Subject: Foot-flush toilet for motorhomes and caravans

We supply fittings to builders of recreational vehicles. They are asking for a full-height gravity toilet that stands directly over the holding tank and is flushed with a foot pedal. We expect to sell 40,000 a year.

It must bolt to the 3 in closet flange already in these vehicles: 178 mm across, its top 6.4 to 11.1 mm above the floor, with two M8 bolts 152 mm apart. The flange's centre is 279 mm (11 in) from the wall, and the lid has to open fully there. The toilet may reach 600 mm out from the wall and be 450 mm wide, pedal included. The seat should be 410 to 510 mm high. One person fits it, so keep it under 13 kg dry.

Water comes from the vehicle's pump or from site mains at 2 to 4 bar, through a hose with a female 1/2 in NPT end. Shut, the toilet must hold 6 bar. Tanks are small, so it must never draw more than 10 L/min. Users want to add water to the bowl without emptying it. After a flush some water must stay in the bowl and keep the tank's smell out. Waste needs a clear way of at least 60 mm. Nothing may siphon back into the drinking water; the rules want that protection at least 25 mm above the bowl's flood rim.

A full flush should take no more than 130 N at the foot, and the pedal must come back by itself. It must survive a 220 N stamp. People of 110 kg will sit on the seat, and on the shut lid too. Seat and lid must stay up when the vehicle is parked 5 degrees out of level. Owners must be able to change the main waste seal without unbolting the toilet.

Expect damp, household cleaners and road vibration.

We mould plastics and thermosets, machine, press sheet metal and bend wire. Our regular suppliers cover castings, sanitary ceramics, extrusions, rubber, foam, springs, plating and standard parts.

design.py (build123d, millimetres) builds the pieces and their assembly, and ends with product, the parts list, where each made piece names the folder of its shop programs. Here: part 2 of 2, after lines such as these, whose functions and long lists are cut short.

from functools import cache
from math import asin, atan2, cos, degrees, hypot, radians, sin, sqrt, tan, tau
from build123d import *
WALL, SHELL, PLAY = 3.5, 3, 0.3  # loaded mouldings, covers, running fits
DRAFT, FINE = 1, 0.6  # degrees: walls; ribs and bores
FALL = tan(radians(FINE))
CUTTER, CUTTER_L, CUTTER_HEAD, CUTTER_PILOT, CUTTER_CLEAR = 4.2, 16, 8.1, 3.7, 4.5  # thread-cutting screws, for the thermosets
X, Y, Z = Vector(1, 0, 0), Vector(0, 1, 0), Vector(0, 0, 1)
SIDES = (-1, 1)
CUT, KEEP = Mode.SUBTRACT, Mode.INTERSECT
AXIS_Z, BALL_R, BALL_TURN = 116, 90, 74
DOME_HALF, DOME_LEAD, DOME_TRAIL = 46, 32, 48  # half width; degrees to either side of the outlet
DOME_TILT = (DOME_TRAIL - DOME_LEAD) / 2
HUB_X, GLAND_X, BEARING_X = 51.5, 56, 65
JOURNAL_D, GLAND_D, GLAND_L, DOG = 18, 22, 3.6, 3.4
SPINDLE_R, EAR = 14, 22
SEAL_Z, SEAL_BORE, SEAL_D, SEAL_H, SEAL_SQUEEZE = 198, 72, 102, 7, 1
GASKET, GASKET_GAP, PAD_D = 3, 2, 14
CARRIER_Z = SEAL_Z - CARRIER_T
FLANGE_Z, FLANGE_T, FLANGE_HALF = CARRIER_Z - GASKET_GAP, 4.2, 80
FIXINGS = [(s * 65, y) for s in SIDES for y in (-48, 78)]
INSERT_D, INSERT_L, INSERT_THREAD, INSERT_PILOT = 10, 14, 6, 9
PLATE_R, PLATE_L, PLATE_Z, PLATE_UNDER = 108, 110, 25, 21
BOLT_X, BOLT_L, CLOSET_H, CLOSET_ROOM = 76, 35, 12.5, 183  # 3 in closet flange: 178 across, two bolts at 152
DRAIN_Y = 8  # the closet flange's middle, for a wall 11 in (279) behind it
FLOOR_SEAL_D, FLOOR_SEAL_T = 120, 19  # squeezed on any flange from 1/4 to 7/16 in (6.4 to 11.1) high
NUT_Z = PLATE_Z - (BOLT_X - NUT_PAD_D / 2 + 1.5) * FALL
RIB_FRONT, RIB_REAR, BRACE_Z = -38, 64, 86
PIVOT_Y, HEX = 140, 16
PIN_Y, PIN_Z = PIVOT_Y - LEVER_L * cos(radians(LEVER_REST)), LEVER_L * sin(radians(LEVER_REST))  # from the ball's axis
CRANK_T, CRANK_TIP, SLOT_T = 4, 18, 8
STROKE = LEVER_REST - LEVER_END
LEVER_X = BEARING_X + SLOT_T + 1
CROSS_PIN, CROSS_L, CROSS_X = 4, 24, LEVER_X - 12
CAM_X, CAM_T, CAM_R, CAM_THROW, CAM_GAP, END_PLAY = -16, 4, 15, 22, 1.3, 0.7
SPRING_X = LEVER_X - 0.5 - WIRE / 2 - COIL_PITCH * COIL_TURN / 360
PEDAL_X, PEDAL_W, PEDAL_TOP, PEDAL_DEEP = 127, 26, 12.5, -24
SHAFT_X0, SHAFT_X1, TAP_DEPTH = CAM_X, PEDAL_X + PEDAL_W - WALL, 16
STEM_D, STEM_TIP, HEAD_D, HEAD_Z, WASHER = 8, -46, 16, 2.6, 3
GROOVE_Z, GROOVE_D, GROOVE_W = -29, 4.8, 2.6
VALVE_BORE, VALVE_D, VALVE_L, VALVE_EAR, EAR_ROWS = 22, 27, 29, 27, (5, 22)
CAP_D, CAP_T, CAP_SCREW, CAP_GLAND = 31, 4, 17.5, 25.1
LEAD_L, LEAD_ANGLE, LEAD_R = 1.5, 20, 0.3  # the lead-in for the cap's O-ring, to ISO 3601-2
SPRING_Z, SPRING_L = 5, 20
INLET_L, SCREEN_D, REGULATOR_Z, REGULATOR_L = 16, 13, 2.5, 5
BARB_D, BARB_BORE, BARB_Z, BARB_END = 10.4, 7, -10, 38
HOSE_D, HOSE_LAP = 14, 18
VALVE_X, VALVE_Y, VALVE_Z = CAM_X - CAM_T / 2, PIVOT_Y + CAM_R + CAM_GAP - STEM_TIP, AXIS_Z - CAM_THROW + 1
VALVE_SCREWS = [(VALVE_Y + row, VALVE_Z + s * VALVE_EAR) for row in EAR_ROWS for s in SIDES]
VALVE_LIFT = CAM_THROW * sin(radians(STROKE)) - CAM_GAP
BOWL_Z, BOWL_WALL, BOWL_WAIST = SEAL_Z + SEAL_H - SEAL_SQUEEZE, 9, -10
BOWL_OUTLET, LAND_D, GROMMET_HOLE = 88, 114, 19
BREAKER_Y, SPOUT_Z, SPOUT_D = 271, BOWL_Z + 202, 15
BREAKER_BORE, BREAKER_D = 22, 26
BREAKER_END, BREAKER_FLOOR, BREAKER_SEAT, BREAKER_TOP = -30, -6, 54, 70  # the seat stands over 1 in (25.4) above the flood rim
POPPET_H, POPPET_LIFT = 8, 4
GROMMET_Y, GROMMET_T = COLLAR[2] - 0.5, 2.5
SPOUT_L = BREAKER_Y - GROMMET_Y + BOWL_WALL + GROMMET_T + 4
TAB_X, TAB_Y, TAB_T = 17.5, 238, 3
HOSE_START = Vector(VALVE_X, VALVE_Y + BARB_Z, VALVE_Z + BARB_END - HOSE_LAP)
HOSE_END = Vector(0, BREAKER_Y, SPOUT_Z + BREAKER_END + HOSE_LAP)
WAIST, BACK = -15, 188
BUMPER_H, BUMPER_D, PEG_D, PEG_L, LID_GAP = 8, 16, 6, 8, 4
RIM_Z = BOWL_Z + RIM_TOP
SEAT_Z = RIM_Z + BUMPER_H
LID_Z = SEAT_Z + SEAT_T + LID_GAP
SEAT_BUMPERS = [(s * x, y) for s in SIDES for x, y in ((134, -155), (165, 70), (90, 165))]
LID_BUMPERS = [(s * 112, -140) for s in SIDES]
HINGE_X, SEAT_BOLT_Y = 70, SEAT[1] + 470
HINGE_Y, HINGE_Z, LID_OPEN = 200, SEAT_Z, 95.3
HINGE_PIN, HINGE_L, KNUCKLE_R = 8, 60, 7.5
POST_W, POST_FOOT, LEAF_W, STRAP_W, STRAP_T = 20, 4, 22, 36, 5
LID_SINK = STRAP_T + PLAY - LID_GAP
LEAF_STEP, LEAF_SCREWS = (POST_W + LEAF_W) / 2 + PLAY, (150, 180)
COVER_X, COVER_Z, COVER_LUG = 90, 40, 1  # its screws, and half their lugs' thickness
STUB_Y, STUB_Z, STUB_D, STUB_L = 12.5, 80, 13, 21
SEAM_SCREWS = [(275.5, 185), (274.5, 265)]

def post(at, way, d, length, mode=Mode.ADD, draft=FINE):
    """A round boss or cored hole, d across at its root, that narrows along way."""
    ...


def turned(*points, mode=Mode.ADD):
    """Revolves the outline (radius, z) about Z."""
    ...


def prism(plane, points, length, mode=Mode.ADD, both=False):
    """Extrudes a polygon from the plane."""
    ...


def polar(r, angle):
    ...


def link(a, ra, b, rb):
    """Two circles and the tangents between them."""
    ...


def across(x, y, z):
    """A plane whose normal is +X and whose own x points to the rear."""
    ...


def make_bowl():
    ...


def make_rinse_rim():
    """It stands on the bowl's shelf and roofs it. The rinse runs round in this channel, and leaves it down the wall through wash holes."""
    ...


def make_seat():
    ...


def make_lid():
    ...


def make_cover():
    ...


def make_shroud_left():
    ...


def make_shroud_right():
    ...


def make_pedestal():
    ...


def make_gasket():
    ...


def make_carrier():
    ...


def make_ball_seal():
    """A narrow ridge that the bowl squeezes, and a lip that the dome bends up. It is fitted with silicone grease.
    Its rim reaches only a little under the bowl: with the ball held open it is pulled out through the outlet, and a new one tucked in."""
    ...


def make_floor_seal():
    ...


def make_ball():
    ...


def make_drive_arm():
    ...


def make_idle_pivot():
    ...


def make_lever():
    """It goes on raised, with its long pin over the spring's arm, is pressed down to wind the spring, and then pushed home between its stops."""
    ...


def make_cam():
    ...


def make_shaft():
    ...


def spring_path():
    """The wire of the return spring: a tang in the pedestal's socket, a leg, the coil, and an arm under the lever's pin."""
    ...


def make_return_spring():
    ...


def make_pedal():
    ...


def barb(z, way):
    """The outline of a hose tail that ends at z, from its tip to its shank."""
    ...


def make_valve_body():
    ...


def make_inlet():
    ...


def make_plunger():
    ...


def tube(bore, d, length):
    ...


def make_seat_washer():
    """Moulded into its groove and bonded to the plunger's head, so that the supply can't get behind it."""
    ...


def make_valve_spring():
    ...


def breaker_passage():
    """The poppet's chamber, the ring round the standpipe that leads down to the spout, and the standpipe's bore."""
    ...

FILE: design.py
@cache
def make_breaker_body():
    low, r, collar = BREAKER_FLOOR - SHELL, SPOUT_D / 2, BREAKER_Y - GROMMET_Y - GROMMET_T
    with BuildPart() as spout:  # a collar and a barb hold it in the grommet
        turned((0, 0), (r, 0), (r, collar - 2.5), (r + 3, collar - 2), (r + 3, collar), (r, collar),
               (r, SPOUT_L - 4), (r + 0.7, SPOUT_L - 4), (r - 0.3, SPOUT_L), (0, SPOUT_L))
    with BuildPart() as body:
        turned((0, BREAKER_END), *barb(BREAKER_END, -1), (BARB_D / 2, low - 1), (BREAKER_D / 2, low + 0.5),
               (BREAKER_D / 2, BREAKER_TOP), (0, BREAKER_TOP))
        add(Rot(X=90) * spout.part)
        with BuildPart():  # the tab that is screwed under the bowl's deck
            with BuildSketch(Pos(TAB_X, TAB_Y - BREAKER_Y)):
                add(link((-TAB_X + 5, 0), 9, (0, 0), 6))
                Circle(CUTTER_CLEAR / 2, mode=CUT)
            extrude(amount=TAB_T, both=True)
            edge = [(x, TAB_T / 2 + (TAB_X - 3 - x) * FALL) for x in (0, 2 * TAB_X)]
            prism(Plane.XZ, [(x, -t) for x, t in edge] + edge[::-1], SPOUT_L, KEEP)
        add(breaker_passage(), mode=CUT)
        post((0, 0, 0), -Z, BARB_BORE, -BREAKER_END, CUT, -FINE)
        post((0, -SPOUT_L, 0), Y, SPOUT_D - 3.5, SPOUT_L - 7.5, CUT)
    return body.part


@cache
def make_breaker_cap():
    r, low = BREAKER_BORE / 2, BREAKER_SEAT + POPPET_H + POPPET_LIFT - BREAKER_TOP
    with BuildPart() as cap:
        turned((4, low), (r + 0.15, low), (r + 0.25, 0), (BREAKER_D / 2, 0), (BREAKER_D / 2, 2), (r - 2, 2), (r - 2.2, low + 2.5), (4, low + 2.5))
    return cap.part


@cache
def make_poppet():
    with BuildPart() as poppet:
        with BuildSketch():
            Circle(6.5)
            for angle in (0, 90):  # guide fins
                SlotOverall(BREAKER_BORE - 0.6, 2, rotation=angle)
        extrude(amount=POPPET_H, taper=DRAFT)
    return poppet.part


# ---------------------------------------------------------------- hinges
def leaf(top, neck):
    """A screwed strap whose upper face lies at that height above the pin, on its knuckle."""
    with BuildSketch(Plane.YZ) as strap:
        with Locations((LEAF_SCREWS[0] - 8 - HINGE_Y, top)):
            Rectangle(BACK + 3 - LEAF_SCREWS[0] + 8, STRAP_T, align=(Align.MIN, Align.MAX))
    extrude(strap.sketch, STRAP_W / 2, both=True, taper=FINE)
    extrude(Plane.YZ * neck, LEAF_W / 2, both=True, taper=DRAFT)
    for s in SIDES:
        post((0, 0, 0), X * s, HINGE_PIN + PLAY, LEAF_W / 2, CUT, -FINE)
    with Locations(*[Location((0, y - HINGE_Y, top - STRAP_T), (180, 0, 0)) for y in LEAF_SCREWS]):
        CounterSinkHole(CUTTER_CLEAR / 2, CUTTER_HEAD / 2, STRAP_T, 90)


@cache
def make_seat_leaf():
    with BuildSketch() as neck:
        Circle(KNUCKLE_R)
        Rectangle(HINGE_Y - BACK, STRAP_T, align=(Align.MAX, Align.MAX))
    with BuildPart() as piece:
        leaf(0, neck.sketch)
    return piece.part


@cache
def make_lid_leaf():
    top = LID_Z + LID_SINK - HINGE_Z
    knee = Vector(BACK + 3 - HINGE_Y, top - STRAP_T)
    with BuildPart() as piece:
        leaf(top, link(knee + Y * 1.5, 2.7, (0, 0), KNUCKLE_R))
        extrude(Plane.YZ * link(knee * 0.4, 2.1, knee * 0.9, 0.8), LEAF_W / 2, both=True, taper=-FINE, mode=CUT)
    return piece.part


@cache
def make_hinge_post():
    low, bolt = RIM_Z - HINGE_Z, SEAT_BOLT_Y - HINGE_Y
    with BuildPart() as piece:
        with BuildSketch(Plane.YZ):
            with BuildLine():
                knuckle = CenterArc((0, 0), KNUCKLE_R, -25, 215)
                Polyline(knuckle @ 1, (-5.5, low), (bolt + 8, low), (bolt + 8, low + POST_FOOT), (KNUCKLE_R + 2, low + POST_FOOT), knuckle @ 0)
            make_face()
        extrude(amount=POST_W / 2, both=True, taper=DRAFT)
        post((-POST_W / 2, 0, 0), X, HINGE_PIN, POST_W, CUT, 0)
        post((0, bolt, low), Z, 6.6, POST_FOOT, CUT, 0)
    return piece.part


@cache
def make_bumper():
    r = PEG_D / 2 + 0.2
    barbs = [point for z in (2, 5) for point in ((r, z), (r + 0.4, z), (r + 0.4, z + 0.5), (r, z + 2))]
    with BuildPart() as bumper:
        turned((0, -BUMPER_H), (BUMPER_D / 2 - 1, -BUMPER_H), (BUMPER_D / 2, 0), (r, 0), *barbs, (r - 0.8, PEG_L), (0, PEG_L))
        fillet(bumper.faces().sort_by(Axis.Z)[0].edges(), 1.5)
    return bumper.part


# ---------------------------------------------------------------- bought parts
def screw(d, length, head, high):
    """A pan or button head; a countersunk one if its height is negative."""
    with BuildPart() as piece:
        top = [(d / 2, 0), (head / 2, 0), (head / 2, high / 2), (head / 3.2, high), (0, high)] if high > 0 else [(d / 2, high), (head / 2, 0), (0, 0)]
        turned((0, -length), (d / 2 - 0.6, -length), (d / 2, 0.6 - length), *top)
    return piece.part


def nut(flats, high, d, collar):
    """With a nylon insert in its collar."""
    with BuildPart() as piece:
        with BuildSketch():
            RegularPolygon(flats / 2, 6, major_radius=False)
        extrude(amount=high)
        post((0, 0, high), Z, 0.94 * flats, collar, draft=20)
        Hole(d / 2)
    return piece.part


def make_hinge_pin():
    with BuildPart() as pin:
        post((0, 0, 0), Z, HINGE_PIN, HINGE_L, draft=0)
        for angle in (0, 120, 240):  # the ridges that its grooves raise bite into the post
            post(polar(HINGE_PIN / 2 - 0.4, angle) + Z * HINGE_L / 3, Z, 1, HINGE_L / 3, draft=0)
    return pin.part


def make_floor_bolt():
    """Its flat head goes into the slot of the closet flange."""
    with BuildPart() as bolt:
        with BuildSketch():
            SlotOverall(22, 12)
        extrude(amount=-2.5)
        post((0, 0, 0), Z, 8, BOLT_L, draft=0)
    return bolt.part


def o_ring(bore, cord):
    return Torus((bore + cord) / 2, cord / 2)


def make_grommet():
    bore, waist = SPOUT_D / 2 - 0.3, GROMMET_HOLE / 2 + 0.3
    with BuildPart() as grommet:
        turned((bore, -BOWL_WALL - GROMMET_T), (waist, -BOWL_WALL - GROMMET_T), (waist + 0.5, -BOWL_WALL - 0.5), (waist, -BOWL_WALL),
               (waist, 0), (waist + 3, 0), (waist + 3, GROMMET_T), (bore, GROMMET_T))
    return grommet.part


def make_screen():
    with BuildPart() as screen:
        with BuildSketch():
            Circle(SCREEN_D / 2 + 0.25)
            with GridLocations(3, 3, 3, 3):
                Rectangle(2.6, 2.6, mode=CUT)
        extrude(amount=2)
    return screen.part


def make_regulator():
    return tube(5.2, SCREEN_D - 0.2, REGULATOR_L)


def make_hose():
    end = HOSE_END - HOSE_START
    with BuildPart() as hose:
        with BuildLine():
            Line((0, 0, 0), Z * 70)
            Spline(Z * 70, end - Z * 25, tangents=(Z, Z))
            Line(end - Z * 25, end)
        with BuildSketch():
            Circle(HOSE_D / 2)
            Circle(HOSE_D / 2 - 2, mode=CUT)
        sweep()
    return hose.part


def make_hose_clamp():
    with BuildPart() as clamp:
        with BuildSketch():
            Circle(HOSE_D / 2 + 0.3)
            with Locations((-HOSE_D / 2 - 1, 0)):
                Rectangle(4, 5)
            Circle(HOSE_D / 2 - 0.3, mode=CUT)
        extrude(amount=3.5, both=True)
    return clamp.part


def facing(at, way):
    return Plane(at, z_dir=way).location


def copies(name, *numbers):
    return [f"{name}-{n}" for n in numbers]


if __name__ == "__main__":
    on_pivot = lambda x: across(x, PIVOT_Y, AXIS_Z).location
    on_ball = lambda x: across(x, 0, AXIS_Z).location
    in_valve = lambda z: Plane((VALVE_X, VALVE_Y + z, VALVE_Z), x_dir=-X, z_dir=Y).location
    in_breaker = lambda z: Pos(0, BREAKER_Y, SPOUT_Z + z)
    on_hinge = lambda x: Pos(x, HINGE_Y, HINGE_Z)
    seat_leaves, lid_leaves = ([s * (HINGE_X + way * LEAF_STEP) for s in SIDES] for way in SIDES)
    small, bumper, insert = screw(3.5, 13, 6.6, 2.9), make_bumper(), tube(INSERT_THREAD, INSERT_D, INSERT_L)
    sunk = screw(CUTTER, CUTTER_L, CUTTER_HEAD, (CUTTER - CUTTER_HEAD) / 2)
    shaft_ends = CAM_X - CAM_T - 1.6, PEDAL_X + PEDAL_W - 0.6
    under_flange = FLANGE_Z - FLANGE_T + (FIXINGS[-1][0] - 5) * FALL

    assembly = Compound(children=[
        Pos(0, 0, 0) * make_pedestal(),  # Pedestal-1
        Pos(0, 0, 0) * make_cover(),  # Pedestal cover-1
        Pos(0, 0, 0) * make_shroud_left(),  # Left shroud-1
        Pos(0, 0, 0) * make_shroud_right(),  # Right shroud-1
        Pos(0, 0, BOWL_Z) * make_bowl(),  # Bowl-1
        Pos(0, 0, BOWL_Z) * make_rinse_rim(),  # Rinse rim-1
        *[Pos(x, y, SEAL_Z) * insert for x, y in FIXINGS],  # Bowl insert
        *[facing((s * HINGE_X, SEAT_BOLT_Y, RIM_Z), -Z) * insert for s in SIDES],  # Bowl insert
        *[facing((x, y, under_flange), -Z) * screw(INSERT_THREAD, 20, 12, 4.6) for x, y in FIXINGS],  # Bowl screw
        Pos(0, 0, FLANGE_Z - (GASKET - GASKET_GAP) / 2) * make_gasket(),  # Chamber gasket-1
        Pos(0, 0, CARRIER_Z) * make_carrier(),  # Seal carrier-1
        Pos(0, 0, SEAL_Z) * make_ball_seal(),  # Ball seal-1
        Location((0, 0, AXIS_Z), (DOME_TILT, 0, 0)) * make_ball(),  # Flush ball-1
        on_ball(BEARING_X + PLAY) * Rot(Z=DOME_TILT) * make_drive_arm(),  # Drive arm-1
        facing((DOME_HALF - WALL, 0, AXIS_Z), -X) * small,  # Ball screw-1
        Plane((-BEARING_X, 0, AXIS_Z), x_dir=-Y, z_dir=-X).location * make_idle_pivot(),  # Idle pivot-1
        facing((-BEARING_X - CRANK_T, 0, AXIS_Z + EAR), -X) * small,  # Pivot screw-1
        *[on_ball(s * (GLAND_X + GLAND_L / 2)) * o_ring(JOURNAL_D, 2.5) for s in SIDES],  # Pivot O-ring
        Pos(PEDAL_X, PIVOT_Y, AXIS_Z) * make_pedal(),  # Pedal-1
        on_pivot(SHAFT_X0) * make_shaft(),  # Pedal shaft-1

        on_pivot(LEVER_X) * make_lever(),  # Lever-1
        facing((CROSS_X, PIVOT_Y, AXIS_Z - CROSS_L / 2), Z) * tube(0, CROSS_PIN, CROSS_L),  # Cross pin-1
        on_pivot(CAM_X - CAM_T) * make_cam(),  # Cam-1
        *[facing((x, PIVOT_Y, AXIS_Z), X * s) * screw(6, 16, 10.5, 3.3) for s, x in zip(SIDES, shaft_ends)],  # Shaft screw
        on_pivot(shaft_ends[0]) * tube(6.4, 18, 1.6),  # Cam washer-1
        on_pivot(SPRING_X) * make_return_spring(),  # Return spring-1
        in_valve(0) * make_valve_body(),  # Valve body-1
        in_valve(0) * make_plunger(),  # Plunger-1
        in_valve(GROOVE_Z) * o_ring(4.5, 2),  # Stem O-ring-1
        in_valve(HEAD_Z - WASHER) * make_seat_washer(),  # Valve washer-1
        in_valve(SPRING_Z) * make_valve_spring(),  # Valve spring-1
        in_valve(VALVE_L) * make_inlet(),  # Valve inlet-1
        in_valve(VALVE_L - LEAD_L - GROOVE_W / 2) * o_ring(21.5, 2),  # Cap O-ring-1
        in_valve(VALVE_L + REGULATOR_Z) * make_regulator(),  # Flow regulator-1
        in_valve(VALVE_L + REGULATOR_Z + REGULATOR_L) * make_screen(),  # Inlet screen-1
        *[facing((VALVE_X - WALL / 2, y, z), -X) * small for y, z in VALVE_SCREWS],  # Valve screw
        *[in_valve(VALVE_L + CAP_T) * Pos(Y=s * CAP_SCREW) * small for s in SIDES],  # Valve screw
        Pos(HOSE_START) * make_hose(),  # Hose-1
        *[Pos(at) * make_hose_clamp() for at in (HOSE_START + Z * 6, HOSE_END - Z * 6)],  # Hose clamp
        in_breaker(0) * make_breaker_body(),  # Breaker body-1
        in_breaker(BREAKER_SEAT) * make_poppet(),  # Poppet-1
        in_breaker(BREAKER_TOP) * make_breaker_cap(),  # Breaker cap-1
        facing((0, GROMMET_Y, SPOUT_Z), Y) * make_grommet(),  # Grommet-1
        facing((TAB_X, TAB_Y, SPOUT_Z - TAB_T / 2), -Z) * screw(CUTTER, CUTTER_L, CUTTER_HEAD, 3),  # Breaker screw-1
        *[facing((s * COVER_X, RIB_FRONT + COVER_LUG, COVER_Z), Y) * small for s in SIDES],  # Cover screw
        *[facing((s * (BEARING_X + WALL), STUB_Y, STUB_Z), X * s) * small for s in SIDES],  # Shroud screw
        *[facing((-WALL, y, z), -X) * small for y, z in SEAM_SCREWS],  # Shroud screw
        Pos(0, 0, SEAT_Z) * make_seat(),  # Seat-1
        Pos(0, 0, LID_Z) * make_lid(),  # Lid-1
        *[Pos(x, y, SEAT_Z) * bumper for x, y in SEAT_BUMPERS],  # Bumper
        *[Pos(x, y, LID_Z - LID_GAP + BUMPER_H) * bumper for x, y in LID_BUMPERS],  # Bumper
        *[on_hinge(s * HINGE_X) * make_hinge_post() for s in SIDES],  # Hinge post
        *[on_hinge(x) * make_seat_leaf() for x in seat_leaves],  # Seat leaf
        *[on_hinge(x) * make_lid_leaf() for x in lid_leaves],  # Lid leaf
        *[across(s * HINGE_X - HINGE_L / 2, HINGE_Y, HINGE_Z).location * make_hinge_pin() for s in SIDES],  # Hinge pin
        *[facing((x, y, SEAT_Z - STRAP_T), -Z) * sunk for x in seat_leaves for y in LEAF_SCREWS],  # Leaf screw
        *[facing((x, y, LID_Z + LID_SINK - STRAP_T), -Z) * sunk for x in lid_leaves for y in LEAF_SCREWS],  # Leaf screw
        *[Pos(s * HINGE_X, SEAT_BOLT_Y, RIM_Z + POST_FOOT) * screw(INSERT_THREAD, 16, 12, 4.6) for s in SIDES],  # Seat bolt
        Pos(0, DRAIN_Y, PLATE_UNDER - FLOOR_SEAL_T) * make_floor_seal(),  # Floor seal-1
        *[Pos(s * BOLT_X, DRAIN_Y, CLOSET_H) * make_floor_bolt() for s in SIDES],  # Floor bolt
        *[Pos(s * BOLT_X, DRAIN_Y, NUT_Z) * tube(8.4, 16, 1.6) for s in SIDES],  # Floor washer
        *[Pos(s * BOLT_X, DRAIN_Y, NUT_Z + 1.6) * nut(13, 6.8, 8, 2.4) for s in SIDES],  # Floor nut
    ])

    def made(folder, material, finish="white plastic"):
        return {"folder": folder, "material": material, "finish": finish}

    def put(names, way, travel):
        return {"put": [names] if isinstance(names, str) else names, "from": way, "travel": travel}

    def thread(male, d, pitch, start, end):
        return {"male": male, "d": d, "pitch": pitch, "from": [0, 0, start], "to": [0, 0, end]}

    wire = [(on_pivot(SPRING_X) * Pos(p)).position for p in (spring_path()[0] @ 0, spring_path()[-1] @ 1)]
    hinge = {"type": "hinge", "on": "frame", "at": [HINGE_X, HINGE_Y, HINGE_Z], "axis": -X, "range": [0, LID_OPEN]}
    seat_bumpers, lid_bumpers = copies("Bumper", *range(1, 7)), copies("Bumper", 7, 8)
    leg_inserts, deck_inserts, rubber, steel = copies("Bowl insert", 1, 2, 3, 4), copies("Bowl insert", 5, 6), "black rubber", "stainless steel"

    product = {
        "name": "Pedal-flush RV toilet",
        "yearly": 40000,
        "pieces": {
            "Bowl": made("bowl", "melamine"),
            "Rinse rim": made("rinse_rim", "melamine"),
            "Seat": made("seat", "bakelite", "white paint"),  # seat and lid are wood flour in phenolic resin
            "Lid": made("lid", "bakelite", "white paint"),
            "Pedestal": made("pedestal", "PP-GF30"),
            "Pedestal cover": made("cover", "PP"),
            "Left shroud": made("shroud_left", "PP"),
            "Right shroud": made("shroud_right", "PP"),
            "Chamber gasket": made("gasket", "foam", "black foam"),  # closed-cell EPDM, as is the floor seal
            "Seal carrier": made("carrier", "PP-GF30"),
            "Ball seal": made("ball_seal", "rubber NBR", rubber),
            "Flush ball": made("ball", "PP"),
            "Drive arm": made("drive_arm", "PBT-GF30"),
            "Idle pivot": made("idle_pivot", "acetal (POM)"),
            "Pedal": made("pedal", "PA6-GF30"),
            "Pedal shaft": made("shaft", "aluminium 6061-T6", "aluminium"),
            "Lever": made("lever", "PA6-GF30"),
            "Cam": made("cam", "acetal (POM)"),
            "Return spring": made("return_spring", "spring steel", "zinc steel"),
            "Valve body": made("valve_body", "acetal (POM)"),
            "Valve inlet": made("inlet", "acetal (POM)"),
            "Plunger": made("plunger", "brass C260", "brass"),
            "Valve washer": made("seat_washer", "rubber EPDM", rubber),
            "Valve spring": made("valve_spring", "stainless steel 304", steel),
            "Breaker body": made("breaker_body", "ABS"),
            "Breaker cap": made("breaker_cap", "ABS"),
            "Poppet": made("poppet", "rubber EPDM", rubber),
            "Hinge post": made("hinge_post", "PA6-GF30"),
            "Seat leaf": made("seat_leaf", "PA6-GF30"),
            "Lid leaf": made("lid_leaf", "PA6-GF30"),
            "Bumper": made("bumper", "rubber EPDM", "white plastic"),
            "Floor seal": made("floor_seal", "foam", "grey foam"),
            **{name: {"bought": "TAPPING 3.5x13", "finish": steel}
               for name in ("Ball screw", "Pivot screw", "Valve screw", "Cover screw", "Shroud screw")},
            **{name: {"bought": size, "finish": steel} for name, size in {
                "Bowl screw": "ISO7045 M6x20", "Shaft screw": "ISO7380 M6x16", "Seat bolt": "ISO7045 M6x16", "Cross pin": f"ISO2338 {CROSS_PIN}x{CROSS_L}",
                "Floor washer": "ISO7089 M8", "Floor nut": "ISO7040 M8"}.items()},
            **{name: {"bought": f"thread-cutting screw {CUTTER} x {CUTTER_L}, type BT, {head}", "material": "stainless steel 304", "finish": steel, "grams": 1.7,
                      "threads": [thread(True, CUTTER, -1.41, start, -CUTTER_L)]}
               for name, head, start in (("Leaf screw", "countersunk", -2), ("Breaker screw", "pan head", 0))},
            "Bowl insert": {"bought": "self-tapping slotted insert M6, 10 x 14", "material": "brass C360", "finish": "brass", "grams": 5,
                            "threads": [thread(False, INSERT_THREAD, 1, 0, INSERT_L), thread(True, INSERT_D, -1.5, 0, INSERT_L)]},
            "Hinge pin": {"bought": f"grooved pin {HINGE_PIN} x {HINGE_L}, centre grooves, ISO 8742", "material": "stainless steel 303", "finish": steel, "grams": 24},
            "Floor bolt": {"bought": f"closet bolt M8 x {BOLT_L}, flat oval head", "material": "stainless steel 304", "finish": steel, "grams": 19,
                           "threads": [thread(True, 8, 1.25, 1, BOLT_L)]},
            "Cam washer": {"bought": "large washer 6.4 x 18 x 1.6, ISO 7093", "material": "stainless steel 304", "finish": steel, "grams": 2.8},
            "Pivot O-ring": {"bought": f"ORING {JOURNAL_D}x2.5", "material": "rubber NBR"},
            "Stem O-ring": {"bought": "ORING 4.5x2", "material": "rubber EPDM"},
            "Cap O-ring": {"bought": "ORING 21.5x2", "material": "rubber EPDM"},
            "Flow regulator": {"bought": "pressure-compensating flow regulator insert, 8 L/min", "material": "acetal (POM)", "finish": "white plastic", "grams": 0.7},
            "Grommet": {"bought": "EPDM lipped grommet for a 15 pipe in a 19 hole, 9 wall", "material": "rubber EPDM", "finish": rubber, "grams": 3},
            "Inlet screen": {"bought": "inlet strainer 13.5, EPDM rim and stainless mesh", "material": "rubber EPDM", "finish": rubber, "grams": 0.4},
            "Hose": {"bought": "drinking water hose 10 x 14, 10 bar", "material": "TPE", "finish": "white plastic", "grams": 25, "tube": HOSE_D},
            "Hose clamp": {"bought": "stepless ear hose clamp 15.3, closes to 12.8, band 7 x 0.6", "material": "stainless steel 304", "finish": steel, "grams": 2},
        },
        "bodies": {
            "frame": ["Pedestal-1"],
            "pedal": ["Pedal-1", "Pedal shaft-1", "Lever-1", "Cross pin-1", "Cam-1", "Cam washer-1", *copies("Shaft screw", 1, 2)],
            "ball": ["Flush ball-1", "Drive arm-1", "Ball screw-1"],
            "plunger": ["Plunger-1", "Valve washer-1", "Stem O-ring-1"],
            "poppet": ["Poppet-1"],
            "seat": ["Seat-1", *copies("Seat leaf", 1, 2), *seat_bumpers, *copies("Leaf screw", 1, 2, 3, 4)],
            "lid": ["Lid-1", *copies("Lid leaf", 1, 2), *lid_bumpers, *copies("Leaf screw", 5, 6, 7, 8)],
        },
        "joins": [
            ["Rinse rim-1", "Bowl-1", "glue"], ["Breaker cap-1", "Breaker body-1", "glue"],  # epoxy; solvent cement
            *[[f"Bowl screw-{n}", name, "glue"] for n, name in enumerate(leg_inserts, 1)],  # thread locker, also on the next two
            *[[name, "Pedal shaft-1", "glue"] for name in copies("Shaft screw", 1, 2)],
            *[[name, "Pedal shaft-1", "press"] for name in ("Pedal-1", "Lever-1")],
            *[[name, "Seat-1", "press"] for name in seat_bumpers], *[[name, "Lid-1", "press"] for name in lid_bumpers],
            *[[f"Hinge pin-{n}", f"Hinge post-{n}", "press"] for n in (1, 2)],
            *[[name, "Hose-1", "crimp"] for name in copies("Hose clamp", 1, 2)],
            ["Hose-1", "Valve body-1", "press"], ["Hose-1", "Breaker body-1", "press"],
            ["Inlet screen-1", "Valve inlet-1", "press"], ["Valve washer-1", "Plunger-1", "overmould"], ["Grommet-1", "Bowl-1", "snap"],
            ["Breaker body-1", "Grommet-1", "press"], ["Floor seal-1", "Pedestal-1", "press"],
        ],
        "joints": [
            {"name": "pedal", "type": "hinge", "on": "frame", "moves": "pedal", "at": [0, PIVOT_Y, AXIS_Z], "axis": X, "range": [0, STROKE]},
            {"name": "ball", "type": "hinge", "on": "frame", "moves": "ball", "at": [0, 0, AXIS_Z], "axis": -X, "range": [0, BALL_TURN]},
            {"name": "plunger", "type": "slide", "on": "frame", "moves": "plunger", "at": [VALVE_X, VALVE_Y, VALVE_Z], "axis": Y, "range": [0, VALVE_LIFT]},
            {"name": "poppet", "type": "slide", "on": "frame", "moves": "poppet", "at": [0, BREAKER_Y, SPOUT_Z], "axis": Z,
             "range": [0, POPPET_LIFT], "holds_by": "load"},
            # Lid and seat fall shut by their weight; open, they lean past upright on their stops
            {"name": "lid", "moves": "lid", **hinge, "holds_by": "hand"},
            {"name": "seat", "moves": "seat", **hinge, "holds_by": "hand", "after": {"lid": LID_OPEN}},
        ],
        "loops": [{"between": ["ball", "pedal"], "type": "slot", "at": [LEVER_X - SLOT_T / 2, PIN_Y, AXIS_Z + PIN_Z], "axis": X, "along": [0, PIN_Y, PIN_Z]}],
        "followers": [{"joint": "plunger", "between": ["Plunger-1", "Cam-1"], "toward": -1}],
        "stops": [
            *[{"joint": "pedal", "at": at, "between": ["Lever-1", "Pedestal-1"]} for at in (0, STROKE)],
            {"joint": "poppet", "at": 0, "between": ["Poppet-1", "Breaker body-1"]},
            {"joint": "poppet", "at": POPPET_LIFT, "between": ["Poppet-1", "Breaker cap-1"]},
            *[{"joint": "lid", "at": 0, "between": [name, "Seat-1"]} for name in lid_bumpers],
            {"joint": "lid", "at": LID_OPEN, "between": ["Lid-1", "Bowl-1"]},
            *[{"joint": "seat", "at": 0, "between": [name, "Bowl-1"]} for name in seat_bumpers],
            *[{"joint": "seat", "at": LID_OPEN, "between": ["Seat-1", name]} for name in lid_bumpers],
        ],
        "springs": [
            {"copy": "Return spring-1", "from": ["frame", wire[0]], "to": ["pedal", wire[1]]},
            {"copy": "Valve spring-1", "from": ["plunger", in_valve(SPRING_Z).position], "to": ["frame", in_valve(SPRING_Z + SPRING_L).position]},
        ],
        "order": [
            {"put": ["Pedestal-1"]},
            {"group": "arm", "steps": [{"put": ["Drive arm-1"]}, put("Pivot O-ring-2", -X, 25)]},
            {"group": "pivot", "steps": [{"put": ["Idle pivot-1"]}, put("Pivot O-ring-1", X, 25)]},
            put("Flush ball-1", Z, 100), put("@arm", X, 70), put("Ball screw-1", -X, 170),  # the screwdriver passes through the idle pivot's hole
            put("@pivot", -X, 70), put("Pivot screw-1", -X, 60),
            put("Chamber gasket-1", Z, 30), put("Seal carrier-1", Z, 30), put("Ball seal-1", Z, 30),
            {"group": "bowl", "steps": [{"put": ["Bowl-1"]}, put(leg_inserts, -Z, 30), put(deck_inserts, Z, 30), put("Rinse rim-1", Z, 50), put("Grommet-1", Y, 150)]},
            put("@bowl", Z, 40), put(copies("Bowl screw", 1, 2, 3, 4), -Z, 220),
            put("Pedestal cover-1", -Y, 200), put(copies("Cover screw", 1, 2), Y, 280),
            {"group": "lever", "steps": [{"put": ["Pedal shaft-1"]}, put("Lever-1", X, 110), put("Cross pin-1", Z, 40)]},
            put("Return spring-1", X, 90), put("@lever", X, 150), put("Cam-1", -X, 110), put("Cam washer-1", -X, 100), put("Shaft screw-1", -X, 110),
            # The plunger stands in its washer's mould
            {"group": "plunger", "steps": [{"put": ["Plunger-1"]}, put("Valve washer-1", -Y, 60), put("Stem O-ring-1", -Y, 20)]},
            {"group": "cap", "steps": [{"put": ["Valve inlet-1"]}, put("Cap O-ring-1", -Y, 10)]},
            {"group": "valve", "steps": [{"put": ["Valve body-1"]}, put("@plunger", Y, 80), put("Valve spring-1", Y, 30),
                                         put("@cap", Y, 20), put(copies("Valve screw", 5, 6), Y, 35),
                                         put("Flow regulator-1", Y, 25), put("Inlet screen-1", Y, 25)]},
            put("@valve", -X, 110), put(copies("Valve screw", 1, 2, 3, 4), -X, 100),
            {"group": "breaker", "steps": [{"put": ["Breaker body-1"]}, put("Poppet-1", Z, 30), put("Breaker cap-1", Z, 15)]},
            put("@breaker", Y, 160), put("Breaker screw-1", -Z, 40),
            # The hose, with its open clamps on it, is bent by hand and pushed on both barbs
            {"put": ["Hose-1"], "in_place": "threaded"}, {"put": copies("Hose clamp", 1, 2), "along": "Hose-1"},
            {"group": "lid", "steps": [{"put": ["Lid-1"]}, put(lid_bumpers, -Z, 20), put(copies("Lid leaf", 1, 2), -Z, 20),
                                       put(copies("Leaf screw", 5, 6, 7, 8), -Z, 25)]},
            {"group": "seat", "steps": [{"put": ["Seat-1"]}, put(seat_bumpers, -Z, 20), put(copies("Seat leaf", 1, 2), -Z, 30),
                                        put(copies("Leaf screw", 1, 2, 3, 4), -Z, 25), put("@lid", Z, 40),
                                        put(copies("Hinge post", 1, 2), Y, 40), put("Hinge pin-1", -X, 150), put("Hinge pin-2", X, 150)]},
            put("@seat", Z, 70), put(copies("Seat bolt", 1, 2), Z, 80),
            put("Right shroud-1", X, 200), put("Shroud screw-2", X, 60), put("Pedal-1", X, 70), put("Shaft screw-2", X, 70),
            put("Left shroud-1", -X, 200), put(copies("Shroud screw", 1, 3, 4), -X, 60),
            # In the vehicle the bolts go into the closet flange first, and the nuts are tightened through the arches
            put("Floor seal-1", -Z, 30), put(copies("Floor bolt", 1, 2), -Z, 40),
            *[{"put": [f"{name}-{n}"], "path": [Z * 26, X * s * 140]} for name in ("Floor washer", "Floor nut") for n, s in enumerate(SIDES, 1)],
        ],
        "show": [
            {"move": {"lid": LID_OPEN}, "seconds": 1.3},
            {"move": {"seat": LID_OPEN}, "seconds": 1},
            {"move": {"pedal": STROKE, "poppet": POPPET_LIFT}, "seconds": 1.3},
            {"move": {"pedal": 0, "poppet": 0}, "seconds": 1},
            {"move": {"seat": 0}, "seconds": 0.8},
            {"move": {"lid": 0}, "seconds": 1},
        ],
        "carries": [{"on": ["Seat-1"], "newtons": 1300}, {"on": ["Lid-1"], "newtons": 1300}],
        "stands": False,
        "mounted": ["Pedestal-1"],  # by the floor bolts, on a closet flange that squeezes the floor seal by a quarter to a half
        "spec": {
            "mates": [["Pedestal-1", f"holes {2 * BOLT_X}"], ["Valve inlet-1", "1/2 NPT"]],
            "work": [{"drive": "pedal", "by": "foot", "out": "ball", "travel": BALL_TURN}],
            "loads": [{"joint": "pedal", "newtons": 250}, {"in": "Valve body-1", "bar": 6.9}],
            "flows": [
                {"of": "water", "bar": 6.9, "in": in_valve(VALVE_L + INLET_L).position, "out": [0, BREAKER_Y - SPOUT_L + 2, SPOUT_Z],
                 "open": {"pedal": STROKE / 2, "poppet": POPPET_LIFT}, "shut": {"pedal": 0, "poppet": POPPET_LIFT}, "bore": 5},
                *[{"of": "water", "bar": 0.02, "in": [0, 0, BOWL_Z + 12], "out": [0, DRAIN_Y, CLOSET_H],
                   "open": {"pedal": STROKE}, "shut": {"pedal": at}, "bore": 70} for at in (0, STROKE / 2)],
            ],
        },
    }
